We want a laser weeder for organic vegetable growers: an implement on the back of the tractor that sees the weeds in the bed and burns them, because hand weeding gangs are now too dear and too hard to find. It has to treat a full 1.5 m bed in one pass, in young crop up to 8 cm tall, creeping at up to 1.5 km/h. Count on 20 machines a year. It's a premium product: growers pay for one that keeps running, so cost comes after reliability.

It hangs on a category 2 hitch to ISO 730 (pins 28 and 25.4 mm, 825 mm between the lower shoulders, 610 mm mast height). The tractor gives it a 540 rpm shaft to ISO 500 type 1, 35 mm with six splines, and we can't count on more than that for power. Keep it under 900 kg and within 2.3 m behind the lower link pins, or the small tractors lift their front wheels. On the road it has to stay inside 2.55 m. It works all summer in dust and rain, in air up to 40 °C, and gets jolted across headlands.

Safety decides whether we can sell it. The beam must be dead when the machine is lifted or standing still, when a cover is open, or when the driver leaves the seat. People walking beside it shouldn't catch stray light either. We're a sheet-metal and welding shop: no money for moulds or press tools at this volume, and our crane, like most dealers', lifts 200 kg, so whatever comes off for service has to stay under that.

# The design

**What the bed and the hitch ask for**

The bed fixes the optics. A mirror turned 10° throws the beam 20°, so a strip is 0.73 times the mirror's height. One scanner over 1.5 m would need its mirror 2.06 m up, and one laser would have every weed to itself. Two would need 1.03 m. Three stand at 500 mm pitch with their second mirrors 785 mm above the bed. Each covers 2 x 785 x tan 20° = 571 mm, so neighbours overlap by 71 mm and the whole reaches 1,571 mm. Along the bed the first mirror uses 8° and gives about 467 mm. At 1.5 km/h, or 417 mm/s, a weed stays in the field for 1.1 s.

The structural case is 900 kg jolted at 3 g, or 26.5 kN. My group masses put the centre of mass about 0.85 m behind the lower pins, so the top link pulls 26.5 x 0.85 / 0.61 = 37 kN.

**Modules behind, two towers in front**

The three optical modules sit at the rear, where they see the bed. The generator, electrics and cooling go forward, near the hitch, to keep the lever short. One cabinet across the frame would weigh over 200 kg, too much for the crane, and would fill the middle, where mast and drive shaft have to be. So there are two towers, electrics on the right and cooling on the left, with the headstock between them. I leave out support wheels; the tractor's lift holds the height.

The frame is S355 box section, mostly 100 x 100 x 4, sawn and welded in a jig. If the side rails carried all of a lower clevis's load, the front beam would see 13.2 kN upward and 18.5 kN rearward at a lever of 395 mm. On a modulus of 45 cm³ that is 116 + 162 = 278 MPa, and some 285 at the drain holes or with the twist from the pins, against 355. Two stays at 46.5° bring the top link's pull down to the tower beam: 27 kN each on 526 mm² at the vent hole, or 51 MPa. Their upward pull, 19.5 kN each at 500 mm from the side rails, puts some 215 MPa into that beam. Their forward pull would add 205 and take it past yield, so the generator's deck, welded between tower beam and front beam, has to pass most of that on. All seats are drilled after welding, through one jig for each housing. A taper pin in the rear foot locates in an 11 mm hole, and the front one only guides in 12.

**Power and heat**

At 12 V the load of 6.6 kW would be 550 A, so the tractor's alternator is out. A bought gearbox of 1:5.6 turns a 230 V, 7 kVA generator at 3,024 rpm. The shaft must give 6,630 W / 56.5 rad/s = 117 N·m, before losses. A monitor connects the loads only at the right voltage and frequency.

Air cooling can't bring a laser below the day's 40 °C. Each module gives up to 1.1 kW to coolant, 3.3 kW in all, and the chiller is rated at 3.5 kW. It rejects 4.9 kW. At 1,400 m³/h the air warms by 4,900 / (0.389 x 1.127 x 1,007) = 11 K. One intake in the narrow rear panel has only 0.12 m², so a second in the inner panel brings it to 0.27 m², with an L-shaped condenser behind both and two fans in front.

**Inside a module**

A bought 235 W blue diode laser sits on a brazed aluminium cold plate. Its fibre feeds a collimator, then shutter, combiner and two galvanometer mirrors. The second mirror with holder and rotor has about 1 x 10⁻⁶ kg·m². The motor peaks at 0.020 N·m/A x 25 A = 0.5 N·m, so a 1° turn takes 2 x √(0.01745 / 500,000) = 0.37 ms before settling. Fifty such moves a second need 0.07 N·m r.m.s., against 0.16 rated. The motor's own bearings carry the mirror. The shutter solenoid's 0.02 N·m swings about 1 x 10⁻⁵ kg·m² through 45° in some 30 ms. Its spring shuts it without current, and the laser's enable line cuts the light sooner.

The scanner block is milled from 6061 with both motor seats bored before they are slit. It stands with the other optics on a 10 mm plate on four rubber mounts. Laser and electronics hang on a separate 3 mm chassis screwed to the feet, so their weight doesn't swing on the rubber.

The shell is 2 mm 5052 sheet: a strap round floor, rear, roof and front, a folded band on each side, and screwed panels on sponge gaskets. Steel would weigh nearly three times as much, far out from the hitch. The towers are built the same way in 2 mm DC01, which is easier to weld and sits closer in. The folds need only a press brake and a radius tool. The beam and the stereo camera each have a silica window in the floor, in a turned ring that blows air along the glass.

Modules are 460 mm wide on 500 mm pitch, so nobody can work between them. A hatch of 190 x 350 mm in the roof gives access, and the plugs, fuses and control boards face it.

**Lines, building and service**

Two 63 mm hoses rise from each module to a bridge between the towers. One carries coolant and purge air from the left, the other power, data and stop lines from the right. All end at one plug plate under the hatch.

The frame is welded and coated first, then takes generator and stands. Towers are built on their floors and lowered onto their pins. In a module the optics go in as one plate, then the chassis, then the rest of the shell. Lines are drawn through the hoses last, before lid and guards. A module comes off after unplugging its lines, loosening its hoses and undoing four M10 bolts. Breathers unscrew from below.

**Keeping the beam dead**

The safety relay opens two contactors in series and both stop lines for a stop button or the key. An empty seat opens the stop lines at once and the contactors after 2 s. Cover switches break the stop lines in their own module. Once armed, the beam is allowed only at 0.05 to 2 km/h forward, with both height sensors reading 600 to 800 mm and the tractor's lift less than 40 mm above its working height. A switch with two contacts watches the lift; it comes with the cab's parts, and its cam is set on the tractor.

**Check against the brief**

- 1.5 m bed: met at the set height, with 1,571 mm; just missed at the lowest height that the sensors allow. There the mirrors are at 682 mm and the whole beam covers strips of 496 mm, which leaves gaps of 4 mm. The firing limit of 10.3° closes them at soil level, with a slightly clipped beam, but not for weeds that stand taller. Once the stereo cameras find the mirrors below 500 / (2 x tan 20°) + 80 = 767 mm, the cab display calls for more height; whether the lift can hold within the 18 mm that this leaves has to be tested. If it can't, the machine needs support wheels.
- Crop of 8 cm: met at the set height. The sensors sit 703 mm up, so 103 mm of crop beneath one stops the lasers. With 80 mm of crop only 23 mm is left for the machine to sink.
- 1.5 km/h: inside the permitted speeds. How many weeds the cameras find, and how many die in 1.1 s, is to be tested.
- 900 kg: met on estimate. The group budget is 680 kg and the sum of the pieces nearer 770, which leaves 130 for the curtain, covers and switches still to come; weigh the first machine.
- 2.3 m behind the pins: met, 2,070 mm to the guards' rear edge.
- 2.55 m road width: met, 2,349 mm over the guard screws.
- Hitch and shaft: met, with pins of 28 and 25.4 mm, 825 mm between the lower shoulders, 610 mm of mast height and a 35 mm stub with six splines.
- 200 kg crane: met on estimate. The left tower is about 156 kg, so two of its four eye bolts would carry 78 kg each, of 100.
- 40 °C: to be tested, the condenser's airflow first. The pump can add 150 W to the coolant's 3.3 kW, which leaves the chiller 50 W for what tank and hoses take up from the hot air. That heat has to be worked out, and a larger chiller chosen if it is more. Above a dew point of 28 °C the chiller stops work to keep the optics dry.
- Dust, rain and jolts: to be tested, the tower beam first. Before that, the deck's share of its load and the fatigue of the frame's welds have to be worked out; if either falls short, the beams need thicker walls.
- Running all summer: not shown; it takes a season's trial.
- Beam dead when lifted, halted, opened or unseated: missed in part. A halt and the module's hatch and side panels are covered, to be proved on each machine. So is the seat: if the stop lines waited 2 s like the contactors, the beam would outlive an unseated driver, so they open at once, though a bounce then spares some weeds. The height sensors alone would let the machine rise 97 mm, or 177 mm over 80 mm of crop, before they stop the beam. The lift's switch stops it at 40 mm, as the display's call for more height may take the lift up by 18 mm, and it may swing 18 mm further while it holds there, 36 mm in all; whether less will do has to be tested. But windows and lamp come off from below without a switch. Each window ring and lamp needs a cover switch; room for the magnets in ring and lamp, and a way for the leads out from under the optical plate, have to be worked out.
- Stray light: missed. The guards end 400 mm above the bed and there is no curtain below them, so bystanders must be kept away while the beacon shows. An opaque, fire-resistant strip curtain must close all four sides down to the soil; its leakage and its drag on the crop have to be tested. What carries it at front and rear, where there are no guards, has to be worked out. So has a cover for the slot of 150 mm between each guard and the frame, through which someone standing close can look down on the edge of the bed.
- 20 a year without moulds or press tools: met. A plotter's knife cuts the gaskets, three of which would otherwise need simple steel-rule dies. Cost: not costed.

The other thin spot is the generator. With every load at its highest, 6,630 W / 230 V = 28.8 A of its 30, before any allowance for power factor. That must be measured; below a factor of 28.8 / 30 = 0.96 it takes a bigger generator or less laser current.

**Not yet fit to fire beside people**

The model that follows has no switches for windows and lamp, no curtain and no covers over the slots yet. All of them must be made before its release.

design.py (build123d, millimetres) builds the pieces and their assembly, and ends with product, the parts list, where each made piece names the folder of its shop programs. Its other words: bodies: what moves as one, the first standing still; joins: how the copies of a body hold; joints: a tree, each at 0 in the pose drawn; couples: gears, screws, belts and cables; cables: drawn only; order: each copy with the way it comes from, and how far; show: about six seconds of the product at work; stands: false if it is held, hung or bolted down; mounted: what a wall, door or bench holds; part_of: the larger machine; yearly: how many are made in a year; spec: the ratings, loads, sizes and flows of such a product; drives: what moves each axis; tools: tool points with their payload; unit: two parts of one bought reducer or screw. Part 1 of 6:

FILE: design.py
"""Three-module laser weeder for a tractor's rear hitch. x to the right, y forward, z up from the guards' lower edge."""
import functools
import itertools
import math

from build123d import *


X, Y, Z = Vector(1, 0, 0), Vector(0, 1, 0), Vector(0, 0, 1)
SIDES = (1, -1)

# Threads and sheet
PITCH = {3: 0.5, 4: 0.7, 5: 0.8, 6: 1, 8: 1.25, 10: 1.5, 12: 1.75}
CLEAR = {3: 3.4, 4: 4.5, 5: 5.5, 6: 6.6, 8: 9, 10: 11, 12: 13.5}
CLINCH_HOLE, STUD_HOLE, STANDOFF_HOLE, DOWEL, DOWEL_L = 6.4, 5, 4.2, 4, 12
COUNTERBORE, COUNTERSINK = {4: 8, 5: 10}, 13.5  # the countersink takes M6 to ISO 10642
SHEET, BEND_R, STRAP_R, BLEND_R, PANEL_R = 2, 3, 18, 12, 8
MITRE_GAP = 0.4  # root gap of the welded mitres, without its bead
CLOSED_NUT, CLOSED_SHANK = {4: (5.4, 7.9, 7.1, 5.8), 5: (6.4, 8.7, 9.6, 7), 6: (8.7, 10.9, 12.7, 8.6)}, 1.4  # blind clinch nuts: hole, body, height, thread
GASKET, GASKET_GAP, GASKET_W, GASKET_OFF = 6.5, 4, 10, 6  # soft closed-cell EPDM sponge to ASTM D1056 2A0, 14 kPa at 25 %: free, squeezed, wide, and inward of the screws
SPACER_D, SPACER_HOLE, SPACER_BORE, KNURL = 10, 7.5, 6, 0.25
STIFFENER_H, STIFFENER_W, STIFFENER_OFF, SHORTEST_FLANGE, PUNCH_ROOM = 40, 35, 8, 90, 4
LAND_FRAME_OFF, LAND_FRAME_HOLE, OPENING_R = 12, 10, 15  # a folded frame backs each gasket's land, from outside the screws to the opening
SEAL_LAND = GASKET_OFF + GASKET_W + 3
LIFTING_BAR, EYE_THREAD, EYE_DEPTH = (20, 25), 8, 14  # for lifting, eye bolts to DIN 580 M8 (shank 13, 100 kg each at 45 degrees) take the place of four plugs in a roof

# Frame
FRAME_Z, BEAM, WALL, FRAME_HALF = 200, 100, 4, 890
FRAME_TOP, FRAME_MID = FRAME_Z + BEAM, FRAME_Z + BEAM / 2
REAR_BEAM_Y = 200
MODULE_RAIL_Y, MODULE_RAIL_W, TOWER_BEAM_Y, FRONT_BEAM_Y = 670, 60, 1000, 1675
FRAME_FRONT = FRONT_BEAM_Y + BEAM / 2
FOOT_W, FOOT_H, BOLT_HOLE, ACCESS_HOLE, VENT_HOLE, WASHER_T = 40, 15, 12, 24, 5, 2
PILOT_D, PILOT_L, PILOT_THREAD, PILOT_HOLE = 10, 16, 8, 11  # a taper pin under each foot lands a module or tower over its bolt holes
FRONT_PILOT_HOLE = BOLT_HOLE  # the rear pilot locates and the front one only guides; all seats are drilled in the welded frame, through one jig a housing
DECK_Z = FRAME_TOP + FOOT_H

# Headstock to ISO 730 category 2: pins 28 and 25.4, clevises 65 and 52 wide, 825 between the inner shoulders, mast 610
LOWER_PIN, TOP_PIN, PIN_PLAY, HITCH_SPAN, MAST_HEIGHT = 28, 25.4, 0.8, 825, 610
HITCH_Y, HITCH_Z, CHEEK, LOWER_CLEVIS, TOP_CLEVIS, CHEEK_NOSE = 1850, 240, 15, 65, 52, 45
BALL_X, TOP_PIN_Y, TOP_PIN_Z = HITCH_SPAN / 2 + LOWER_CLEVIS / 2, 1830, HITCH_Z + MAST_HEIGHT
LINCH_PIN, LINCH_OFF = 11, 8
LOWER_LINCH_AT, TOP_LINCH_AT = (clevis + 2 * CHEEK + LINCH_OFF for clevis in (LOWER_CLEVIS, TOP_CLEVIS))
MAST, MAST_HALF, MAST_TOP = 80, 400, 1020
MAST_Y = FRAME_FRONT - MAST / 2
STAY, STAY_WALL, STAY_X = 50, 3, 290
MAST_DRAIN = 8  # posts and stays drain into the beams that they stand on, and out through the access holes
STAY_RUN, STAY_RISE = MAST_Y - MAST / 2 - TOWER_BEAM_Y, MAST_TOP - MAST / 2 - FRAME_TOP
STRUT, STRUT_X, STRUT_LENGTH = 40, 176, MAST_Y - MAST / 2 - TOWER_BEAM_Y + BEAM / 2
STAY_ANGLE, STAY_LENGTH = math.degrees(math.atan2(STAY_RISE, STAY_RUN)), math.hypot(STAY_RUN, STAY_RISE)

# Parking stands just inside the guards, worked from beside the machine and pinned up for work
ARM, SLEEVE_H, LEG, LEG_WALL, LEG_LENGTH, STAND_PIN, STAND_HOLE = 60, 160, 50, 3, 320, 12, 13
LEG_HOLES, STAND_FOOT, STAND_FOOT_T = (88, 278), 100, 6
PLUNGER_THREAD, PLUNGER_NUT, PLUNGER_STROKE = 20, 16, 10
STAND_ARM, STAND_YS, STAND_Z = 80, (750, 1480), 210
STANDS = [(s * (FRAME_HALF + STAND_ARM + ARM / 2), y) for s in SIDES for y in STAND_YS]

# Side guards
GUARD_X, GUARD_Y, GUARD_Z, GUARD_KNEE, GUARD_TOP = 1170, (-220, 1610), 0, 375, 475
GUARD_FLAT, GUARD_LIP, GUARD_NOSE = (1040, 1090), 35, (115, 150)
GUARD_ARM_Y, GUARD_BOLT_Y, GUARD_BOLT_Z = (530, 1260), 42, (55, 335)
GUARD_T, GUARD_HOLE, GUARD_PLATE_T, GUARD_PLATE_RIM = 3, 10, 8, 20
GUARD_ARM = GUARD_X - GUARD_T - GUARD_PLATE_T - FRAME_HALF

# Stop boxes on the rear guard arms, in reach from behind and over the guards; IEC 60947-5-1 fittings
STOP_X, STOP_PAD, STOP_BOX, STOP_SCREW_X, STOP_PITCH = 975, (150, 40, 8), (104, 70, 80), 63, 54
STOP_Z = FRAME_MID + ARM / 2 + STOP_PAD[2]

# Module shell; outlines are (y, z) from the rear face and the underside
MODULE_PITCH, MODULE_L, MODULE_H, MODULE_HALF, MODULE_FACE = 500, 800, 685, 150, 224
MODULE_XS = (-MODULE_PITCH, 0, MODULE_PITCH)
MODULE_OUTLINE = [(0, 0), (720, 0), (MODULE_L, 160), (MODULE_L, MODULE_H), (115, MODULE_H), (0, 545)]
MODULE_DROP, MODULE_PANEL, MODULE_SCREWS = 36, 58, 103
MODULE_LIP_X, MODULE_SCREW_X, MODULE_SEAM_Y, MODULE_SEAM_Z = 124, 138, 70, 615
MODULE_FEET_Y, MODULE_BOLT_X = (REAR_BEAM_Y, MODULE_RAIL_Y), 70
SEAM_GAP, SEAM_STRIP = 0.5, 40
MODULE_HOOD_SCREWS, MODULE_LIFT_YS = [((45, 0), Z), ((450, MODULE_H), -Z)], (140, 730)
MODULE_FLOOR_SCREWS = [((MODULE_L, 420), -Y)]
HATCH_Y, HATCH_HALF, HATCH_RIM = (180, 530), 95, 30  # the way in to a module that stands between its neighbours
BREATHER_AT, BREATHER_THREAD, BREATHER_L, BREATHER_BOSS = (92, 120), 32, 90, ((50, 3), (40, 12))  # unscrews downward, behind the rear beam, from a welded boss: flange and hub
COVER_SWITCH, COVER_SCREWS, MAGNET, MAGNET_GAP = (36, 26, 13), [(s * 11, 16) for s in SIDES], (36, 7, 13), 4  # a coded switch at each panel and hatch
SWITCH_STUD, SWITCH_STUD_L = 4, 22  # the switches stand on studs in the land frames and the chassis, inside the sealed shell
PANEL_SWITCH_Y, HATCH_SWITCH_Y = 400, 280

# Hoses, 63 bore, and the bridge that takes them to the towers
HOSE_X, HOSE_Y, HOSE_D, HOSE_ROOT, HOSE_BORE, HOSE_RIB, HOSE_CUFF = 70, 610, 76, 68, 63, 14, 32
HOSE_RISE = {"middle": (300, 230), "outer": (255, 195)}
COLLAR_D, COLLAR_T, COLLAR_BORE, COLLAR_SPIGOT, COLLAR_THREAD, COLLAR_TAIL, COLLAR_RELIEF = 82, 4, 54, 28, 63, 14, 1.2
COLLAR_WASHER, COLLAR_SEAT = 2, 1.6  # sealing washer, free and squeezed
COLLAR_Z = MODULE_H + COLLAR_SEAT
TUBE_LANES, CABLE_LANES = {"flow": (12, (-12, -6)), "return": (12, (12, -6)), "air": (10, (0, 13))}, {"power": (12, (12, -6)), "data": (6, (-10, -8)), "stop": (6, (0, 13))}
CLAMP_W, CLAMP_AT, CLAMP_BITE = 14, 5, 0.7
PORT_PITCH, PORT_ANGLE = 140, 40
PORT_XS = [PORT_PITCH * (k - 2.5) for k in range(6)]
BRIDGE_HALF, BRIDGE_Y, BRIDGE_Z, BRIDGE_KNEE = 400, (895, 1105), (1095, 1185), 1115
BRIDGE_CREST = BRIDGE_Y[0] + (BRIDGE_Z[1] - BRIDGE_KNEE) / math.tan(math.radians(PORT_ANGLE))
PORT_WAY = Z.rotate(Axis.X, PORT_ANGLE)
PORT = Vector(0, (BRIDGE_Y[0] + BRIDGE_CREST) / 2, (BRIDGE_KNEE + BRIDGE_Z[1]) / 2)
BRIDGE_FLOOR_T, SPIGOT_WALL, SPIGOT_LENGTH = 3, 2, 36
BUSH_Y, BUSH_Z, BUSH_D, BUSH_BORE = 1062, 1140, 62, 56
HAND_HOLE, HAND_HOLE_Y, LID_LAP = (560, 70), 1030, 25
LID_SCREWS = [(s * (HAND_HOLE[0] + LID_LAP) / 2, HAND_HOLE_Y + t * 25) for s in SIDES for t in SIDES]
PORTAL_T, PORTAL_TOP_HALF, PORTAL_LEG, PORTAL_ANGLE, PORTAL_HALF, PORTAL_HEAD = 6, 165, 85, 25, 395, 15

# Towers; the right one is described, x from the middle of its strap, y from its rear face, z from its underside
TOWER_X, TOWER_Y, TOWER_L, TOWER_H, TOWER_HALF, TOWER_FACE, TOWER_INNER_FACE = 620, 890, 930, 965, 180, 303, 207
TOWER_OUTLINE = [(60, 0), (830, 0), (TOWER_L, 230), (TOWER_L, TOWER_H), (140, TOWER_H), (0, 765), (0, 75)]
TOWER_DROP, TOWER_PANEL, TOWER_SCREWS, TOWER_BAND_SEAM = 76, 120, 180, 457
TOWER_PANEL_X, INNER_PANEL_X = TOWER_FACE + GASKET_GAP + SHEET, -TOWER_INNER_FACE - SHEET
INNER_DROP, INNER_PANEL, INNER_SCREWS, INNER_OPENING = 14, 34, 52, 70
REAR_PANEL_TOP, REAR_SCREW_X, REAR_SCREW_Z = 700, 155, (105, 385, 675)
SIDE_SCREW_Z = (305, 635)
TOWER_LIP_X, TOWER_SEAM_Z, HEEL_SEAM, TOWER_BOLT_X = 138, 895, 30, 105
TOWER_FEET_Y = (TOWER_BEAM_Y - TOWER_Y, FRONT_BEAM_Y - TOWER_Y)
TOWER_LIFT_YS = (250, 820)
TOWER_FLOOR_SCREWS = [((TOWER_L, 350), -Y), ((TOWER_L, 720), -Y)]
BEACON_AT, BEACON_THREAD = (100, 500), 50

# Aerials
AERIAL_HALF, AERIAL_T, AERIAL_Z, AERIAL_SHELF = 150, 3, (945, 1462), 100
AERIAL_WINDOW = ((50, 1325), (115, 1442))
AERIAL_Y, DOME_X, RADIO_X, AERIAL_THREAD = MAST_Y - MAST / 2 - 62, -90, 100, 16
AERIAL_FLANGE, AERIAL_PAD = 40, (296, 60, 10)
AERIAL_FACE = MAST_Y - MAST / 2 - AERIAL_PAD[2]
AERIAL_BOLTS = [(s * 133, MAST_TOP - MAST / 2 + t * 18) for s in SIDES for t in SIDES]

# Power take-off to ISO 500 type 1 (35 mm, six splines, 540 rpm), gearbox and generator
PTO_Z, PTO_D, PTO_RATIO, GEAR_CENTRES, GEARBOX_Y, GENERATOR_L = 430, 35, 5.6, 112, (1490, 1600), 380
DRIVE_DECK_X, DRIVE_DECK_T, DRIVE_DECK_H, DRIVE_FOOT = (-130, 255), 5, 60, 14
DRIVE_BOLTS = [(x, y) for y, xs in ((1160, (10, 214)), (1462, (-90, 214))) for x in xs]
SPLINE_D, SPLINE_ROOT, SPLINE_TOOTH, SPLINE_L, PTO_OUT, PTO_GROOVE = 34.85, 29.6, 8.6, 76, 92, (29.4, 38)  # parallel-sided teeth; the groove's diameter and its distance from the end
PTO_GUARD, PTO_GUARD_GAP, PTO_GUARD_SCREWS = (85, 150), 5, [(s * 58, t * 40) for s in SIDES for t in SIDES]

# Optics of a module. The 14 mm beam leaves whole at 10 degrees of the second mirror and 8 of the first: 570 across by 470 along the bed
ISOLATOR_XS, ISOLATOR_D, ISOLATOR_H = (-95, 48), 25, 20  # they carry the optics alone, 4.5 kg that lie low: 24 Hz and more, well above the shaft's 9 Hz
BENCH_X, BENCH_Y, BENCH_T = (-118, 66), (135, 690), 10
BENCH_Z = SHEET + ISOLATOR_H
BENCH_TOP = BENCH_Z + BENCH_T
AXIS_H, MIRROR_GAP, SCAN_Y, STEREO_Y, EXIT_HOLE = 38, 30, 340, 560, 86
BEAM_X, BEAM_Z = -MIRROR_GAP, BENCH_TOP + AXIS_H
PATH_X = BEAM_X + 2  # the combiner shifts the beam from here onto the middle of the first mirror's face
GALVO_D, GALVO_L, DETECTOR_D, DETECTOR_L, GALVO_SHAFT, SHAFT_OUT, SHAFT_FLAT = 28, 57, 39, 21, 5, 12, 2
INDEX_D, INDEX_R, JAW_LIP, LIP_BORE = 3, 11, 3, 15  # a motor's face stops on the lip of its seat, and its pin sets the zero angle
HOLDER_D, HOLDER_Z, HOLDER_SLOT, HOLDER_SCREW_Z, MIRROR_T, GLUE_GAP = 12, (2, 20), 5, 7.5, 2.9, 0.05
FIRST_MIRROR, SECOND_MIRROR = (28, 24), (32, 44)  # clear width and length
FIRST_REACH, SECOND_REACH = (HOLDER_Z[1] + length / 2 for _, length in (FIRST_MIRROR, SECOND_MIRROR))
JAW, JAW_HALF, SLIT, CLAMP_SCREW_AT, CLAMP_REACH, CLAMP_DEPTH, LEAD_IN = 30, 22, 1.5, 24, 34, 37, 0.5
BLOCK_WALL_Y, BLOCK_ARM_Z, MOUNT_GRIP = SECOND_REACH - JAW_LIP, AXIS_H + FIRST_REACH - JAW_LIP, AXIS_H + JAW_HALF
BLOCK_SCREWS, BLOCK_DOWELS = ([(x, BLOCK_WALL_Y + JAW / 2) for x in xs] for xs in ((-44, -22), (-33, 25)))
COLLIMATOR_D, COLLIMATOR_Y, COLLIMATOR_JAW = 30, 162, 20
COMBINER_Y, COMBINER_D, COMBINER_T, COMBINER_CLEAR, COMBINER_MOUNT = 272, 50, 3, 42, (62, 12, 70)
COMBINER_FOOT, COMBINER_SCREWS, MOUNT_DOWEL_X = (16, 8), [(s * 20, -14) for s in SIDES], 14
COMBINER_RELIEF, REJECT_X, REJECT_Y = (54, 6), 12, COMBINER_Y + 5.5  # the 1 to 3 % that the combiner's two faces turn aside leave through this relief, into a dump of their own
SHUTTER_X, SHUTTER_Y, SHUTTER_T, SHUTTER_HALF, SHUTTER_FOOT, SHUTTER_SCREW = 8, 205, 3, 20, 30, 10
SHUTTER_FOOT_SCREWS = [(SHUTTER_X + s * 11, SHUTTER_Y + 21) for s in SIDES]
BLADE_AT, BLADE_T, BLADE_HUB, BLADE_HALF, BLADE_LEG, BLADE_MIRROR = 7, 2, 8, 14, 31, (25, 3)
BLADE_WAY, BLADE_FACE = (Z - X).normalized(), (-Z - X).normalized()  # shut, its mirror stands at 45 degrees and turns the beam into the dump
BLADE_SEAT = BLADE_WAY * (BLADE_LEG - BLADE_HALF)
BLADE_KNEE = PATH_X - SHUTTER_X - (BLADE_SEAT + BLADE_FACE * BLADE_MIRROR[1]).X
DUMP_X, DUMP_Y = -50, SHUTTER_Y + BLADE_AT + (BLADE_SEAT + BLADE_FACE * BLADE_MIRROR[1]).Z
DUMP, DUMP_BORE, DUMP_SCREWS = (50, 30, 52), (20, 30), [(-43, s * 8) for s in SIDES]
AIM_CAMERA_X, AIM_CAMERA_Y, AIM_CAMERA, AIM_SCREW = -100, COMBINER_Y + 7.5, 32, 9  # it looks at where the beam leaves the combiner
AIM_LENS, FILTER_THREAD, FILTER_T = (29, 22), (27, 2.5), 5  # a filter in the lens's M27 x 0.5 thread keeps the laser's light from the sensor
RISER_L, RISER_H, RISER_SCREW, RISER_GRIP = 56, AXIS_H - AIM_CAMERA / 2, 22, 9
STEREO, STEREO_BASE, STEREO_SCREW_X, STEREO_SLOT = (130, 36, 34), 60, 57, (94, 34)
WINDOW_YS, WINDOW_D, WINDOW_T, WINDOW_CLEAR = (SCAN_Y, STEREO_Y), 120, 4, 110
RING_D, RING_H, RING_PCD, RING_RECESS, RING_GASKET, RING_GAP, RING_FLARE, ORING = 160, 15, 148, 126, 1.5, 1.2, 3, (112, 3)
RING_SCREWS = [tuple(X.rotate(Axis.Z, 60 * k) * RING_PCD / 2)[:2] for k in range(6)]
ORING_ROOM = 0.8 * ORING[1]
PLENUM_R, PLENUM_W, PLENUM_H, JET_COUNT, JET_D, JET_Z, JET_ANGLE = 67, 4, 13, 12, 2, -8.3, 10  # purge air runs round the ring and leaves it up along the glass
AIR_INLETS = [tuple(Y * y + X.rotate(Axis.Z, turn) * PLENUM_R)[:2] for y, turn in zip(WINDOW_YS, (165, 225))]
AIR_NUT_HOLE, AIR_NUT_H, AIR_WAY = 8.7, 4, 22
LAMP_Y, LAMP, LAMP_POCKET, LAMP_BACK, PANE, PANE_T = (SCAN_Y + STEREO_Y) / 2, (240, 56, 21), (200, 40), 8, (208, 48), 3
PANE_TAPE = 1  # double-sided foam tape seals the pane, and lets it grow in its rebate
PANE_REBATE = PANE_T + PANE_TAPE
LAMP_SCREW_X, LAMP_GRIP, LED_BOARD, LED_SCREW_X, BOARD_T, LED_PAD = 112, 11, (152, 37), 40, 1.6, 0.5
LED_LEAD = (-72, 4)  # where the two leads are soldered on
LAMP_SOCKET_X, LAMP_SOCKET_THREAD, LAMP_SEAL, LAMP_SEAL_ROOM, LAMP_PLUG_HOLE = -88, 16, (23, 2), 1.6, 21  # its plug comes out through the floor with the lamp

# Chassis of a module, and what it carries: (y, z) of the middle, size, screw holes. Its posts stand over the feet, clear of the optics
CHASSIS_X, CHASSIS_T, CHASSIS_Z, CHASSIS_FLANGE, CHASSIS_STEP = 72, 3, (12, 676), 42, (490, 570)  # it steps down under the hoses
WEB = CHASSIS_X + CHASSIS_T
RIB_Z, RIB_FOOT, RIB_H, RIB_GAP = 549, 14, 38, 8  # bonded across the web behind the service bay, it puts the first sway at 30 Hz
POST, POST_SCREW_X, POST_SCREW_ZS, POST_THREAD = (35, 20, 150), 9.5, (35, 135), 15
POST_X = CHASSIS_X + CHASSIS_FLANGE - POST[0] / 2
CHASSIS_Y = [y - s * (CHASSIS_T + POST[1] / 2) for y, s in zip(MODULE_FEET_Y, SIDES)]
POST_SCREW_XS = [POST_X + s * POST_SCREW_X for s in SIDES]
GROMMETS, GROMMET_HOLE, GROMMET_BORE = ((560, 205), (525, 75)), 40, 32
COLD_PLATE_AT, COLD_PLATE, COLD_LID = (385, 330), (300, 140, 25), 3
CHANNEL_W, CHANNEL_H, CHANNEL_PITCH, CHANNEL_COUNT, CHANNEL_X, PORT_Z, PORT_DEPTH = 4, 12, 7, 14, (-128, 120, 134), 14, 18  # 4 l/min keep the laser's base 7 K above the coolant
PORT_V = CHANNEL_PITCH * (CHANNEL_COUNT - 1) / 2
COLD_PLATE_SCREWS, THERMOSTAT_AT = [(s * 140, t * 60) for s in SIDES for t in SIDES], (-36, -53)
LASER_X, LASER, LASER_SCREWS = 55, (160, 120, 36), [(s * 65, t * 53) for s in SIDES for t in SIDES]
DRIVER_X, DRIVER, DRIVER_SCREWS, EAR_T = -92, (90, 120, 45), [(0, t * 53) for t in SIDES], 6
CONVERTER = ((290, 165), (90, 110, 35), [(0, t * 40) for t in SIDES])
STROBE = ((620, 135), (70, 70, 35), [(0, t * 22) for t in SIDES])
CHASSIS_UNITS = (CONVERTER, STROBE)
COOLER, COOLER_HOLE, COOLER_TAIL = ((605, 480), (130, 130, 55), [(s * 55, t * 55) for s in SIDES for t in SIDES]), 112, 22  # draws the air through the web and blows it past the electronics

# The service bay under the hatch: fuses and interlock board above, computer and servo below, with all their screws and plugs toward the opening
COMPUTER = ((275, 479), (150, 110, 60), [(s * 60, t * 64) for s in SIDES for t in SIDES])
SERVO = ((435, 479), (140, 110, 40), [(s * 55, t * 64) for s in SIDES for t in SIDES])
TERMINALS = ((401, 616), (70, 70, 45), [(0, t * 47) for t in SIDES])
BAY_UNITS, SOCKET_STRIP = (COMPUTER, SERVO, TERMINALS), 28
COMPUTER_SOCKETS = {name: (30 * k - 60, 41) for k, name in enumerate(("data", "supply", "board", "stereo", "aiming"))}
SERVO_SOCKETS = {name: (30 * k - 45, 41) for k, name in enumerate(("supply", "second", "first", "board"))}
TERMINAL_SOCKETS = {name: (18 * (k % 4) - 27, 22 if k > 3 else -22) for k, name in enumerate(("laser", "converter", "strobe", "power", "fan", "spare", "board", "computer"))}
INTERLOCK_AT, INTERLOCK, STANDOFF = (280, 616), (160, 110), 12
INTERLOCK_SCREWS = [(s * (INTERLOCK[0] / 2 - 5), t * (INTERLOCK[1] / 2 - 5)) for s in SIDES for t in SIDES]
PLUG_PLATE_X, PLUG_PLATE_Y, PLUG_PLATE_Z, PLUG_PLATE_SCREWS = -112, 453, (560, 650), [(474, 575), (474, 635)]  # all six lines plug in just under the hatch
BULKHEADS, BULKHEAD_THREAD, BULKHEAD_L = {"flow": (-92, 582), "return": (-52, 582), "air": (-82, 624), "power": (-12, 582), "data": (-12, 624), "stop": (-47, 624)}, 20, 30

# Back plates of the towers, and what they carry; all of it is screwed on from the side panel's opening
BACK_X, BACK_T, BACK_Y, BACK_TOP, BACK_FLANGE, BACK_SCREW_X = -120, 3, (90, 805), 750, 48, -90
BACK = BACK_X + BACK_T
BACK_RIB_Z, BACK_RIB_FOOT = 500, 40  # a rib as high as the flanges is bonded across the back of each plate, between the rows of nuts
BRACE_W, BRACE_T, BRACE_Z, BRACE_X, BRACE_SCREW_Z = 25, 5, (690, 735), (67, 105), 715
BASE_T, BASE_RIM = 3, 12  # mounting ears of the units
RECTIFIER_YS, RECTIFIER_Z, RECTIFIER, RECTIFIER_SCREWS = (215, 365, 515), 250, (127, 278, 84), [(0, t * 151) for t in SIDES]
BATTERY = ((675, 250), (130, 140, 85), [(s * 45, t * 82) for s in SIDES for t in SIDES])
RAIL_Y, RAIL_Z, RAIL_SCREW_COUNT, RAIL_SCREW_PITCH, RAIL_STOP = (120, 780), 580, 7, 105, 6  # top-hat rail 35 x 7.5 to EN 60715
RAIL_SCREW_YS = [sum(RAIL_Y) / 2 + RAIL_SCREW_PITCH * (k - RAIL_SCREW_COUNT // 2) for k in range(RAIL_SCREW_COUNT)]
RAIL_SIZES = {"monitor": (54, 90, 76), "breaker": (108, 86, 76), "first contactor": (45, 86, 98), "second contactor": (45, 86, 98), "relay": (45, 100, 118),
              "logic supply": (48, 124, 120), "buffer": (40, 124, 120), "fuses": (36, 90, 76), "router": (45, 114, 95), "terminals": (90, 66, 56)}
RAIL_STOP_YS = list(itertools.accumulate((width + RAIL_STOP for width, _, _ in RAIL_SIZES.values()), initial=142))
RAIL_UNITS = {name: (a + b) / 2 for name, a, b in zip(RAIL_SIZES, RAIL_STOP_YS, RAIL_STOP_YS[1:])}
ISOLATOR_BOX, ISOLATOR_AT, ISOLATOR_SCREWS, ISOLATOR_KNOB_X = (240, 210, 80), 395, [(s * 108, z) for s in SIDES for z in (-90, 90, 245)], 62
MAINS_FILTER_H, SWITCH_SHAFT, SWITCH_SHAFT_L = 152, 8, 30
FAN_Z, FAN_PITCH, FANS = 430, 280, {1: (164, 124, 55, 70), -1: (270, 246, 85, 120)}  # right and left: frame, hole, depth, screws
FAN_ZS = {1: (FAN_Z,), -1: (FAN_Z, FAN_Z + FAN_PITCH)}  # two fans draw the condenser's air through the left tower
FAN_SCREWS = {side: [(s * at, t * at) for s in SIDES for t in SIDES] for side, (*_, at) in FANS.items()}
LOUVRE_H, LOUVRE_PITCH, OUTLET_AT = 25, 16, (600, 800)
INTAKE, INTAKE_Z, INTAKE_SCREWS = (250, 490), 372, [(s * 110, t * 265) for s in SIDES for t in SIDES]  # the condenser's air comes in just in front of the left module, out of the tyres' spray
SIDE_INTAKE, SIDE_INTAKE_AT, SIDE_INTAKE_SCREWS = (440, 340), (485, 285), [(s * 200, t * 190) for s in SIDES for t in SIDES]  # a second intake faces the other tower; its louvre passes between bridge and mast as the tower is lowered
REAR_COIL_T, REAR_COIL_H, SIDE_COIL_T, FIN_PITCH, FIN_GAP = 72, 520, 44, 12, 8  # a coil of the condenser closes each intake
SIDE_COIL_HOLE, SIDE_COIL_THREAD = 9, 12  # the inner panel's wide holes take up the scatter between chiller and shell
COIL_RAIL, COIL_RAIL_ZS, COIL_HEADER, COIL_PIPE, COIL_PIPE_ZS = (30, 20), (140, 430), 16, 12, (180, 390)  # they link the two coils round the back plate's rear edge
HEIGHT_SENSOR_AT, SENSOR_THREAD, DRAIN_AT, DRAIN = (100, 320), 18, (0, 250), 6
TRAVEL_SENSOR_AT, TRAVEL_THREAD = (100, 420), 30  # looks at the soil through the right tower's floor
EARTH_BAR_AT, EARTH_BAR, EARTH_BAR_SCREW, LUG_T, LUG_D, LUG_L = (345, 735), (80, 14, 10), 32, 0.8, 6, 18
FLOOR_STUDS = {1: (Vector(-100, TOWER_L, 700), -Y, Z), -1: (Vector(-40, TOWER_L, 265), -Y, -X)}  # right and left
PANEL_STUDS = {"rear": (Vector(-40, 0, 666), Y, -X), "inner": (Vector(INNER_PANEL_X, 355, 700), X, Z), "side": (Vector(TOWER_PANEL_X, 350, 660), -X, -Z)}
EARTH_STUDS = {side: {"floor": FLOOR_STUDS[side], **PANEL_STUDS} for side in SIDES}
FRAME_EARTH = (-60, 1250)
SOCKET_AT, PANEL_HOLE = (-50, 660), 22.3  # IEC 60947-5-1 panel hole
GLAND_AT, GLAND_THREAD = (470, 170), 25
STOP_GLANDS, AERIAL_GLANDS, SMALL_GLAND = [(80, 220), (30, 220)], [(740, 775), (740, 815)], 16
CHILLER_SCREW_X = 40
TANK = ((515, 600), (250, 230, 190), [(s * 100, t * 127) for s in SIDES for t in SIDES])
PUMP = ((725, 530), (90, 130, 100), [(s * 30, t * 77) for s in SIDES for t in SIDES])
AIR_PUMP = ((215, 490), (150, 130, 130), [(s * 50, t * 77) for s in SIDES for t in SIDES])
FILTER = ((725, 685), (90, 80, 90), [(s * 30, t * 52) for s in SIDES for t in SIDES])
DEW_SENSOR = ((250, 250), (60, 60, 35), [(0, t * 42) for t in SIDES])  # stands in the condenser's air, whose dew point is that outside
COOLING_UNITS = (TANK, PUMP, AIR_PUMP, FILTER, DEW_SENSOR)
MANIFOLDS, MANIFOLD, MANIFOLD_PORTS, MANIFOLD_SCREWS = ((230, 700), (230, 610)), (150, 40, 30), (-35, 0, 35), ((-60, 14), (60, -14))
G14, G14_PITCH, G14_CORE, G14_DEPTH, GALLERY_Z, GALLERY_END = 13.16, 1.337, 11.8, 10, 13, 43  # G1/4 ports to ISO 228


# ---------------------------------------------------------------- Features

def aim(point, way=Z, x_dir=None):
    return Location(Plane(Vector(point), x_dir=x_dir, z_dir=way))


def flip(vector, side):
    x, y, z = Vector(vector)
    return Vector(side * x, y, z)


def handed(part, side):
    """The piece as drawn for the right side, or its mirror image for the left."""
    return part if side > 0 else part.mirror(Plane.YZ)


def block(x0, x1, y0, y1, z0, z1, mode=Mode.ADD):
    with Locations(((x0 + x1) / 2, (y0 + y1) / 2, (z0 + z1) / 2)):
        Box(abs(x1 - x0), abs(y1 - y0), abs(z1 - z0), mode=mode)


def rod(start, way, d, length, mode=Mode.ADD):
    with Locations(aim(start, way)):
        Cylinder(d / 2, length, align=(Align.CENTER, Align.CENTER, Align.MIN), mode=mode)


def outline(points, plane=Plane.XY):
    return Face(Wire.make_polygon([plane.from_local_coords(tuple(p)) for p in points]))


def turned(profile, mode=Mode.ADD):
    """Revolves (radius, z) points about Z."""
    revolve(outline(profile, Plane.XZ), Axis.Z, mode=mode)


def sink(points, way, profile):
    """Cuts a round hole of (radius, depth) steps at each point."""
    cutter = Solid.revolve(outline([(0, 0), *profile, (0, profile[-1][1])] if profile[-1][0] else [(0, 0), *profile], Plane.XZ), 360, Axis.Z)
    with Locations(*[aim(p, way) for p in points]):
        add(cutter, mode=Mode.SUBTRACT)


def holes(points, way, d, depth):
    sink(points, way, [(d / 2, 0), (d / 2, depth)])


def blind_holes(points, way, d, depth, core, run_out, point=140):
    """Tapped or reamed to depth, with the drill's core and point below."""
    sink(points, way, [(d / 2, 0), (d / 2, depth), (core / 2, depth), (core / 2, depth + run_out), (0, depth + run_out + core / 2 / math.tan(math.radians(point / 2)))])


def tapped_holes(points, way, d, depth):
    blind_holes(points, way, d, depth, d - PITCH[d], 3 * PITCH[d])


def counterbores(points, way, d, depth, through):
    sink(points, way, [(COUNTERBORE[d] / 2, 0), (COUNTERBORE[d] / 2, depth), (CLEAR[d] / 2, depth), (CLEAR[d] / 2, through)])


def countersinks(points, way, through):
    sink(points, way, [(COUNTERSINK / 2, 0), (CLEAR[6] / 2, (COUNTERSINK - CLEAR[6]) / 2), (CLEAR[6] / 2, through)])


def dowel_holes(points, way, depth):
    blind_holes(points, way, DOWEL, depth, DOWEL - 0.2, 1)


def seat(start, way, d, length):
    """A bored seat with a lead-in at its mouth."""
    sink([start], way, [(d / 2 + LEAD_IN, 0), (d / 2, LEAD_IN), (d / 2, length)])


def inset(points, by):
    """A convex outline, counter-clockwise, moved inward."""
    moved = []
    for a, b, c in zip(points[-1:] + points[:-1], points, points[1:] + points[:1]):
        u, v = (Vector(b) - Vector(a)).normalized(), (Vector(c) - Vector(b)).normalized()
        moved.append(tuple(Vector(b) + Z.cross(u + v) * (by / (1 + u.dot(v))))[:2])
    return moved


def bent_strip(points, t, radius):
    """Section of a folded sheet: the points lie on one face, the metal to their left."""
    turns = [(Vector(b) - Vector(a)).cross(Vector(c) - Vector(b)).Z for a, b, c in zip(points, points[1:], points[2:])]
    with BuildLine() as face:
        FilletPolyline(points, radius=[radius + t if turn > 0 else radius for turn in turns])
    return Face(face.wire().offset_2d(t, side=Side.LEFT, closed=True))


def bend(edge, length, angle, radius, t):
    """A bend along the x axis of edge, whose y points outward and z to the inside. Gives the plane of the next leg."""
    end = [edge.from_local_coords(p) for p in ((0, 0, 0), (length, 0, 0), (length, 0, -t), (0, 0, -t))]
    revolve(Face(Wire.make_polygon(end)), Axis(edge.origin + edge.z_dir * radius, edge.x_dir), angle)
    sin, cos = math.sin(math.radians(angle)), math.cos(math.radians(angle))
    return Plane(edge.from_local_coords((0, radius * sin, radius * (1 - cos))), edge.x_dir, edge.z_dir * cos - edge.y_dir * sin)


def leg(plane, points, t):
    extrude(outline(points, plane), amount=t, dir=-plane.z_dir)


def fold_radius(t):
    return t + 1


def flange(start, end, inside, height, t):
    """A square flange on the edge from start to end; height is over the outside."""
    length, flat = (end - start).length - 2 * t, height - t - fold_radius(t)
    way = (end - start).normalized()
    leg(bend(Plane(start + way * t, way, inside), length, 90, fold_radius(t), t), [(0, 0), (length, 0), (length, flat), (0, flat)], t)


def box_section(w, h, wall, length, start=0, end=0):
    """Cold-formed box section along Z about its middle; start and end are the mitres toward +X."""
    with BuildPart() as tube:
        with BuildSketch():
            RectangleRounded(w, h, 2 * wall)
            RectangleRounded(w - 2 * wall, h - 2 * wall, wall, mode=Mode.SUBTRACT)
        extrude(amount=length / 2 + w, both=True)
        split(bisect_by=Plane((0, 0, -length / 2), z_dir=Z.rotate(Axis.Y, -start)))
        split(bisect_by=Plane((0, 0, length / 2), z_dir=-Z.rotate(Axis.Y, -end)))
    return tube.part


def faceted_band(shape, face, strap_half, drop, opening, lip_x):
    """A side frame at x = face: each edge folds into a facet, then into a lip under the strap. The mitres are welded and ground."""
    depth = face - SHEET - strap_half - 4
    slope = math.atan2(depth, drop)
    first, second = BEND_R * math.tan(slope / 2), BLEND_R * math.tan(math.pi / 4 - slope / 2)
    width = math.hypot(depth, drop) - first - second
    spread, lip = BEND_R * math.sin(slope) + width * math.cos(slope), face - SHEET - depth - second - lip_x
    inside = Plane.YZ.offset(face - SHEET)
    base = inset(shape, 2 * SHEET + drop + first)
    corners = [inside.from_local_coords(p) for p in base]
    with BuildPart() as band:
        with BuildSketch(inside):
            Polygon(*base, align=None)
            with BuildSketch(mode=Mode.SUBTRACT) as window:
                Polygon(*opening, align=None)
                fillet(window.vertices(), OPENING_R)
        extrude(amount=SHEET)
        for k in range(len(corners)):
            before, a, b, after = (corners[(k + i) % len(corners)] for i in (-1, 0, 1, 2))
            way, length = (b - a).normalized(), (b - a).length - 2 * MITRE_GAP
            left, right = (math.tan(math.radians(u.get_angle(v)) / 2) for u, v in ((a - before, b - a), (b - a, after - b)))
            facet = bend(Plane(a + way * MITRE_GAP, way, -X), length, math.degrees(slope), BEND_R, SHEET)
            leg(facet, [(0, 0), (length, 0), (length + spread * right, width), (-spread * left, width)], SHEET)
            length += spread * (left + right)
            land = bend(Plane(facet.from_local_coords((-spread * left, width)), way, facet.z_dir), length, 90 - math.degrees(slope), BLEND_R, SHEET)
            start, end = STRAP_R * left, length - STRAP_R * right
            leg(land, [(start, 0), (end, 0), (end, lip), (start, lip)], SHEET)
    return band.part


def on_strap(screws, x, sides=SIDES):
    return [(Vector(s * x, y, z), way) for s in sides for (y, z), way in screws]


def side_panel(t, shape, window=None, screws=(), d=SPACER_HOLE):
    with BuildPart() as panel:
        with BuildSketch(Plane.YZ) as sketch:
            Polygon(*shape, align=None)
            if window:
                Polygon(*window, align=None, mode=Mode.SUBTRACT)
            fillet(sketch.vertices(), PANEL_R)
            if screws:
                with Locations(*screws):
                    Circle(d / 2, mode=Mode.SUBTRACT)
        extrude(amount=t / 2, both=True)
    return panel.part


def folded_frame(base, window, radius, pierced, upright_y=None):
    """A flat ring that is bonded to a sheet's inner face on x = 0, with its outer edges folded inward; pierced: diameters and their places."""
    corners = [Vector(-SHEET, y, z) for y, z in base]
    with BuildPart() as frame:
        with BuildSketch(Plane.YZ):
            Polygon(*base, align=None)
            with BuildSketch(mode=Mode.SUBTRACT) as opening:
                Polygon(*window, align=None)
                if upright_y:
                    with Locations((upright_y, 0)):
                        Rectangle(STIFFENER_W, 2 * TOWER_H, mode=Mode.SUBTRACT)
                fillet(opening.vertices(), radius)
        extrude(amount=-SHEET)
        for d, points in pierced.items():
            holes([(0, y, z) for y, z in points], -X, d, SHEET)
        for a, b in zip(corners, corners[1:] + corners[:1]):
            if (b - a).length > SHORTEST_FLANGE:
                room = (b - a).normalized() * PUNCH_ROOM
                flange(a + room, b - room, -X, STIFFENER_H, SHEET)
    return frame.part


def stiffener(screw_line, side, pierced=None, upright_y=None):
    """Behind a side panel; it carries the gasket's push to the few screws."""
    base = inset(screw_line, SEAL_LAND + STIFFENER_OFF)
    return handed(folded_frame(base, inset(base, STIFFENER_W), PANEL_R, pierced or {}, upright_y), side)


def land_frame(screw_line, side, pierced):
    """Behind a band, round its opening; it keeps the gasket's land flat between the screws."""
    return handed(folded_frame(inset(screw_line, -LAND_FRAME_OFF), inset(screw_line, SEAL_LAND), OPENING_R, pierced), side)


def gasket_lines(screw_line):
    """Outer and inner edge of a gasket that runs inward of the screws."""
    return inset(screw_line, GASKET_OFF), inset(screw_line, GASKET_OFF + GASKET_W)


def flat_bar(half, width, t):
    with BuildPart() as bar:
        block(-half, half, -width / 2, width / 2, 0, t)
    return bar.part


def foot_bar(half, bolt_x, tapped_xs, sunk_xs):
    """Lies under a floor: tapped for the frame's bolts, its pilot and what stands on it, countersunk for the screws that go up through it."""
    with BuildPart() as foot:
        add(flat_bar(half, FOOT_W, FOOT_H))
        for d, xs in ((10, (bolt_x, -bolt_x)), (PILOT_THREAD, (0,)), (6, tapped_xs)):
            holes([(x, 0) for x in xs], Z, d, FOOT_H)
        countersinks([(x, 0) for x in sunk_xs], Z, FOOT_H)
    return foot.part

def lifting_bar(half, eye_x):
    """Bonded under the lips of both bands, which lie on z = 0; it takes the slings' inward pull, and its blind holes let nothing in."""
    width, height = LIFTING_BAR
    with BuildPart() as bar:
        block(-half, half, -width / 2, width / 2, -height, 0)
        tapped_holes([(s * eye_x, 0) for s in SIDES], -Z, EYE_THREAD, EYE_DEPTH)
    return bar.part


# Patterns that follow from the outlines
MODULE_PANEL_SCREWS = [inset(MODULE_OUTLINE, MODULE_SCREWS)[k] for k in (0, 1, 3, 4)]
MODULE_FOOT_SCREWS = [((y, 0), Z) for y in MODULE_FEET_Y]
PANEL_OUTLINE = [(0, 0), *TOWER_OUTLINE[1:-1]]
TOWER_SCREW_LINE = inset(PANEL_OUTLINE, TOWER_SCREWS)
TOWER_PANEL_SCREWS = [(y, z) for y in (TOWER_SCREWS, TOWER_L - TOWER_SCREWS) for z in SIDE_SCREW_Z]
UPRIGHT_SCREWS = [(TOWER_L / 2, z) for z in SIDE_SCREW_Z]
HATCH_OUTLINE, HATCH_SCREW_LINE = [(y, s * HATCH_HALF) for y, s in zip((*HATCH_Y, *HATCH_Y[::-1]), (-1, -1, 1, 1))], -GASKET_OFF - GASKET_W - 2
HATCH_CORNERS = inset(HATCH_OUTLINE, HATCH_SCREW_LINE)
HATCH_SCREWS = HATCH_CORNERS + [((a[0] + b[0]) / 2, (a[1] + b[1]) / 2) for a, b in zip(HATCH_CORNERS, HATCH_CORNERS[1:] + HATCH_CORNERS[:1])]
MODULE_GASKET, TOWER_GASKET, HATCH_GASKET = map(gasket_lines, (MODULE_PANEL_SCREWS, TOWER_SCREW_LINE, HATCH_CORNERS))
MODULE_LIFTS, TOWER_LIFTS = [((y, MODULE_H), -Z) for y in MODULE_LIFT_YS], [((y, TOWER_H), -Z) for y in TOWER_LIFT_YS]
HEEL_WAY = (Vector(0, *TOWER_OUTLINE[0]) - Vector(0, *TOWER_OUTLINE[-1])).normalized()
HEEL, HEEL_INWARD = Vector(0, *TOWER_OUTLINE[-1]) + HEEL_WAY * HEEL_SEAM, X.cross(HEEL_WAY)
FLOOR_NUTS = [(x, y + dy) for y in WINDOW_YS for x, dy in RING_SCREWS] + [(s * LAMP_SCREW_X, LAMP_Y) for s in SIDES]
INNER_PANEL_SCREWS = inset(PANEL_OUTLINE, INNER_SCREWS + 20)[:1] + inset(PANEL_OUTLINE, INNER_SCREWS)[1:]
TOWER_FOOT_SCREWS = [((y, 0), Z) for y in TOWER_FEET_Y]
REAR_SCREWS = [((0, z), Y) for z in REAR_SCREW_Z]
MODULE_BOLTS = [x + s * MODULE_BOLT_X for x in MODULE_XS for s in SIDES]
TOWER_XS = [s * TOWER_X for s in SIDES]
TOWER_BOLTS = [x + s * TOWER_BOLT_X for x in TOWER_XS for s in SIDES]
PANEL_SWITCHES = [(Vector(s * (MODULE_FACE - 2 * SHEET), PANEL_SWITCH_Y, MODULE_H - MODULE_SCREWS - SEAL_LAND - 1), -X * s, -Y * s) for s in SIDES]
HATCH_SWITCH = (Vector(WEB, HATCH_SWITCH_Y, MODULE_H + GASKET_GAP - MAGNET[1] - MAGNET_GAP), X, -Y)
OUTLET_SCREWS = [(OUTLET_AT[0] + u, OUTLET_AT[1] + v) for u, v in FAN_SCREWS[1]]
SIDE_COIL_SCREWS = [(SIDE_INTAKE_AT[0] + u, SIDE_INTAKE_AT[1] + v) for u, v in SIDE_INTAKE_SCREWS]
INTAKE_OUTLINE = [(s * INTAKE[0] / 2, t * INTAKE[1] / 2) for s, t in ((-1, -1), (1, -1), (1, 1), (-1, 1))]
CONDENSER_GASKET = (inset(INTAKE_OUTLINE, -GASKET_W), INTAKE_OUTLINE)


def switch_studs(switch, height=0):
    at, way, along = switch
    return [(Plane(at, along, way).from_local_coords((u, v, height)), way) for u, v in COVER_SCREWS]


def stud_holes(switch):
    return [(at.Y, at.Z) for at, _ in switch_studs(switch)]


# ---------------------------------------------------------------- Frame: box sections lie along Z, with Y up

def cross_beam(width, length, mitre, bolts, pilots, pilot_hole, drain_x=None):
    with BuildPart() as beam:
        add(box_section(width, BEAM, WALL, length, -mitre, mitre))
        holes([(0, BEAM / 2, x) for x in bolts], -Y, BOLT_HOLE, WALL)
        holes([(0, BEAM / 2, x) for x in pilots], -Y, pilot_hole, WALL)
        holes([(0, -BEAM / 2, x) for x in bolts], Y, ACCESS_HOLE, WALL)
        if drain_x:
            holes([(0, BEAM / 2, s * drain_x) for s in SIDES], -Y, MAST_DRAIN, WALL)
    return beam.part


def vented(w, wall, length, start=0, end=0):
    with BuildPart() as tube:
        add(box_section(w, w, wall, length, start, end))
        holes([(0, -w / 2, 0)], Y, VENT_HOLE, wall)
    return tube.part


END_BEAM_LENGTH, CROSS_LENGTH, RAIL_LENGTH = 2 * FRAME_HALF - BEAM, 2 * (FRAME_HALF - BEAM), FRONT_BEAM_Y - REAR_BEAM_Y
POST_LENGTH, HEAD_LENGTH = MAST_TOP - MAST / 2 - FRAME_TOP, 2 * MAST_HALF - MAST


def make_rear_beam():
    return cross_beam(BEAM, END_BEAM_LENGTH, 45, MODULE_BOLTS, MODULE_XS, PILOT_HOLE)


def make_front_beam():
    return cross_beam(BEAM, END_BEAM_LENGTH, 45, TOWER_BOLTS, TOWER_XS, FRONT_PILOT_HOLE, HEAD_LENGTH / 2)


def make_module_rail():
    return cross_beam(MODULE_RAIL_W, CROSS_LENGTH, 0, MODULE_BOLTS, MODULE_XS, FRONT_PILOT_HOLE)


def make_tower_beam():
    return cross_beam(BEAM, CROSS_LENGTH, 0, TOWER_BOLTS, TOWER_XS, PILOT_HOLE, STAY_X)


def make_side_rail():
    return box_section(BEAM, BEAM, WALL, RAIL_LENGTH, -45, 45)


def make_mast_post():
    return box_section(MAST, MAST, WALL, POST_LENGTH, 0, 45)


def make_mast_head():
    return vented(MAST, WALL, HEAD_LENGTH, -45, 45)


def make_aerial_pad():
    length, height, thick = AERIAL_PAD
    with BuildPart() as pad:
        with BuildSketch(Plane.XZ), Locations((0, MAST_TOP - MAST / 2)):
            RectangleRounded(length, height, 5)
        extrude(amount=-thick)
        holes([(x, 0, z) for x, z in AERIAL_BOLTS], Y, 8, thick)
    return pad.part


def make_portal_strut():
    return vented(STRUT, STAY_WALL, STRUT_LENGTH)


def make_mast_stay():
    return vented(STAY, STAY_WALL, STAY_LENGTH, STAY_ANGLE - 90, STAY_ANGLE)


def make_guard_arm():
    return vented(ARM, WALL, GUARD_ARM)


def make_stop_pad():
    with BuildPart() as pad:
        with BuildSketch():
            RectangleRounded(*STOP_PAD[:2], 5)
        extrude(amount=STOP_PAD[2])
        holes([(s * STOP_SCREW_X, 0) for s in SIDES], Z, 5, STOP_PAD[2])
    return pad.part


def make_stand_arm():
    return vented(ARM, WALL, STAND_ARM)


def make_stand_sleeve():
    with BuildPart() as sleeve:
        add(box_section(ARM, ARM, WALL, SLEEVE_H))
        holes([(ARM / 2, 0, 0)], -X, STAND_HOLE, WALL)
    return sleeve.part


def make_stand_leg():
    with BuildPart() as tube:
        add(box_section(LEG, LEG, LEG_WALL, LEG_LENGTH))
        holes([(-LEG / 2, 0, z - LEG_LENGTH / 2) for z in LEG_HOLES], X, STAND_HOLE, LEG)
    return tube.part


def make_stand_foot():
    with BuildPart() as foot:
        with BuildSketch():
            RectangleRounded(STAND_FOOT, STAND_FOOT, 15)
            Circle(4, mode=Mode.SUBTRACT)  # drain
        extrude(amount=STAND_FOOT_T)
    return foot.part


def cheek(root, pin):
    """A clevis plate about its pin; root runs counter-clockwise from the top of the nose to its underside."""
    with BuildPart() as plate:
        with BuildSketch(Plane.YZ):
            Polygon((0, CHEEK_NOSE), *root, (0, -CHEEK_NOSE), align=None)
            Circle(CHEEK_NOSE)
            Circle((pin + PIN_PLAY) / 2, mode=Mode.SUBTRACT)
        extrude(amount=CHEEK / 2, both=True)
    return plate.part


def make_lower_cheek():
    face, under = FRAME_FRONT - HITCH_Y, FRAME_Z - HITCH_Z
    return cheek([(face, under + BEAM - 2 * WALL), (face, under), (face - BEAM + 2 * WALL, under), (face - BEAM + 2 * WALL, under - 20), (face, under - 45)], LOWER_PIN)


def make_top_cheek():
    face, under = FRAME_FRONT - TOP_PIN_Y, MAST_TOP - MAST - TOP_PIN_Z
    return cheek([(face + 25, under + MAST - 2 * WALL), (face, under + MAST - 2 * WALL), (face, under), (face - MAST + 2 * WALL, under), (face - MAST + 2 * WALL, under - 30), (-CHEEK_NOSE, -CHEEK_NOSE)], TOP_PIN)


def make_drive_deck():
    x0, x1 = DRIVE_DECK_X
    with BuildPart() as deck:
        section = bent_strip([(x1, -DRIVE_DECK_H), (x1, 0), (x0, 0), (x0, -DRIVE_DECK_H)], DRIVE_DECK_T, 2 * DRIVE_DECK_T)
        extrude(Plane.XZ.offset(-TOWER_BEAM_Y - BEAM / 2) * section, amount=FRONT_BEAM_Y - TOWER_BEAM_Y - BEAM, dir=Y)
        holes(DRIVE_BOLTS, -Z, CLEAR[12], DRIVE_DECK_T)
        holes([FRAME_EARTH], -Z, STUD_HOLE, DRIVE_DECK_T)
    return deck.part


def make_portal():
    """The A-shaped plate that carries the hose bridge."""
    top, foot, lean = BRIDGE_Z[0], FRAME_Z + 20, math.tan(math.radians(PORTAL_ANGLE))
    knee = top - (PORTAL_HALF - PORTAL_TOP_HALF) / lean
    half = [(PORTAL_TOP_HALF + PORTAL_HEAD * lean - PORTAL_LEG, top - PORTAL_HEAD), (PORTAL_HALF - PORTAL_LEG, knee), (PORTAL_HALF - PORTAL_LEG, foot),
            (PORTAL_HALF, foot), (PORTAL_HALF, knee), (PORTAL_TOP_HALF, top)]
    with BuildPart() as portal:
        with BuildSketch(Plane.XZ) as sketch:
            Polygon(*half, *[(-x, z) for x, z in half[::-1]], align=None)
            fillet([v for v in sketch.vertices() if foot < v.Y < top], 60)
        extrude(amount=PORTAL_T)
    return portal.part


BRIDGE_SECTION = [(BRIDGE_Y[1], BRIDGE_Z[0] + BRIDGE_FLOOR_T), (BRIDGE_Y[1], BRIDGE_Z[1]), (BRIDGE_CREST, BRIDGE_Z[1]), (BRIDGE_Y[0], BRIDGE_KNEE), (BRIDGE_Y[0], BRIDGE_Z[0] + BRIDGE_FLOOR_T)]


def make_bridge_duct():
    with BuildPart() as duct:
        extrude(Plane.YZ * bent_strip(BRIDGE_SECTION, SHEET, BEND_R), amount=BRIDGE_HALF - SHEET, both=True)
        holes([PORT + X * x for x in PORT_XS], -PORT_WAY, HOSE_BORE - 2 * SPIGOT_WALL, SHEET)
    return duct.part


def make_bridge_floor():
    with BuildPart() as floor:
        with BuildSketch():
            with Locations((0, sum(BRIDGE_Y) / 2)):
                Rectangle(2 * (BRIDGE_HALF - SHEET), BRIDGE_Y[1] - BRIDGE_Y[0])
            with Locations((0, HAND_HOLE_Y)):
                RectangleRounded(*HAND_HOLE, 15, mode=Mode.SUBTRACT)
        extrude(amount=BRIDGE_FLOOR_T)
        holes(LID_SCREWS, Z, CLINCH_HOLE, BRIDGE_FLOOR_T)
    return floor.part


def make_bridge_end():
    with BuildPart() as end:
        with BuildSketch(Plane.YZ):
            Polygon((BRIDGE_Y[1], BRIDGE_Z[0]), *BRIDGE_SECTION[1:-1], (BRIDGE_Y[0], BRIDGE_Z[0]), align=None)
            with Locations((BUSH_Y, BUSH_Z)):
                Circle(BUSH_D / 2, mode=Mode.SUBTRACT)
        extrude(amount=SHEET / 2, both=True)
    return end.part


def make_bridge_spigot():
    with BuildPart() as spigot:
        with BuildSketch():
            Circle(HOSE_BORE / 2)
            Circle(HOSE_BORE / 2 - SPIGOT_WALL, mode=Mode.SUBTRACT)
        extrude(amount=SPIGOT_LENGTH)
    return spigot.part


def make_bridge_lid():
    with BuildPart() as lid:
        with BuildSketch():
            with Locations((0, HAND_HOLE_Y)):
                RectangleRounded(HAND_HOLE[0] + 2 * LID_LAP, HAND_HOLE[1] + LID_LAP, 10)
        extrude(amount=SHEET)
        holes(LID_SCREWS, Z, CLEAR[5], SHEET)
    return lid.part


def make_guard_plate():
    low, high = GUARD_BOLT_Z
    with BuildPart() as plate:
        with BuildSketch(Plane.YZ):
            with Locations((0, (low + high) / 2)):
                RectangleRounded(2 * (GUARD_BOLT_Y + GUARD_PLATE_RIM), high - low + 2 * GUARD_PLATE_RIM, 10)
        extrude(amount=GUARD_PLATE_T / 2, both=True)
        holes([(-GUARD_PLATE_T / 2, s * GUARD_BOLT_Y, z) for s in SIDES for z in GUARD_BOLT_Z], X, 8, GUARD_PLATE_T)
    return plate.part


GUARD_SCREWS = [(y + s * GUARD_BOLT_Y, z) for y in GUARD_ARM_Y for s in SIDES for z in GUARD_BOLT_Z]


def guard(side):
    rear, front = GUARD_Y
    section = [(GUARD_X - GUARD_LIP, GUARD_Z), (GUARD_X, GUARD_Z), (GUARD_X, GUARD_KNEE), (GUARD_FLAT[1], GUARD_TOP), (GUARD_FLAT[0], GUARD_TOP)]
    nose = [(front - GUARD_NOSE[0], GUARD_Z), (front, GUARD_Z), (front, GUARD_Z + GUARD_NOSE[1]), (front - GUARD_NOSE[0], GUARD_Z + 10)]
    with BuildPart() as sheet:
        extrude(Plane.XZ.offset(-rear) * bent_strip(section, GUARD_T, fold_radius(GUARD_T)), amount=front - rear, dir=Y)
        fillet([e for e in sheet.edges().filter_by(Axis.Z) if abs(e.length - GUARD_T) < 0.01 and (e.center().X < GUARD_FLAT[0] + 1 or e.center().Y < 0 and e.center().X < section[0][0] + 1 and e.center().Z < GUARD_KNEE)], 10)
        extrude(outline(nose, Plane.YZ.offset(GUARD_X)), amount=GUARD_LIP, dir=-X, mode=Mode.SUBTRACT)
        holes([(GUARD_X, y, z) for y, z in GUARD_SCREWS], -X, GUARD_HOLE, GUARD_T)
    return handed(sheet.part, side)


def make_right_guard():
    return guard(1)


def make_left_guard():
    return guard(-1)


def make_aerial_bracket():
    (low_half, low), (high_half, high) = AERIAL_WINDOW
    face, set_back = AERIAL_FACE, AERIAL_T + fold_radius(AERIAL_T)
    half, top = AERIAL_HALF - set_back, AERIAL_Z[1] - set_back
    corners = [Vector(x, face - AERIAL_T, z) for x, z in ((-half, AERIAL_Z[0]), (-half, top), (half, top), (half, AERIAL_Z[0]))]
    with BuildPart() as bracket:
        block(-half, half, face - AERIAL_T, face, AERIAL_Z[0], top)
        for start, end, depth in zip(corners, corners[1:], (AERIAL_FLANGE, AERIAL_SHELF, AERIAL_FLANGE)):
            flange(start, end, -Y, depth, AERIAL_T)
        with BuildSketch(Plane.XZ.offset(-face)) as window:
            Polygon((low_half, low), (high_half, high), (-high_half, high), (-low_half, low), align=None)
            fillet(window.vertices(), 8)
        extrude(amount=AERIAL_T, mode=Mode.SUBTRACT)
        holes([(x, face, z) for x, z in AERIAL_BOLTS], -Y, CLEAR[8], AERIAL_T)
        holes([(x, AERIAL_Y, AERIAL_Z[1]) for x in (DOME_X, RADIO_X)], -Z, AERIAL_THREAD + 0.5, AERIAL_T)
    return bracket.part


def make_pto_guard():
    """The hood over the power take-off stub, screwed to the gearbox; y is up. It closes the top and both sides down to the front beam, which shields the underside."""
    (half, reach), foot = PTO_GUARD, FRAME_TOP + PTO_GUARD_GAP - PTO_Z
    corners = [Vector(-half, foot), Vector(-half, half), Vector(half, half), Vector(half, foot)]
    with BuildPart() as hood:
        block(-half, half, foot, half, -SHEET, 0)
        holes([(0, 0)], -Z, 2 * PTO_D, SHEET)
        for start, end in zip(corners, corners[1:]):
            flange(start, end, Z, reach, SHEET)
        holes(PTO_GUARD_SCREWS, -Z, CLEAR[6], SHEET)
    return hood.part


# ---------------------------------------------------------------- Module shell; the fixed seams and the screws through the floor are sealed with polyurethane, not drawn

def strap(points, half):
    extrude(Plane.YZ * bent_strip(points, SHEET, STRAP_R), amount=half, both=True)


def pierce(spots, d, depth=SHEET):
    for point, way in spots:
        holes([point], way, d, depth)
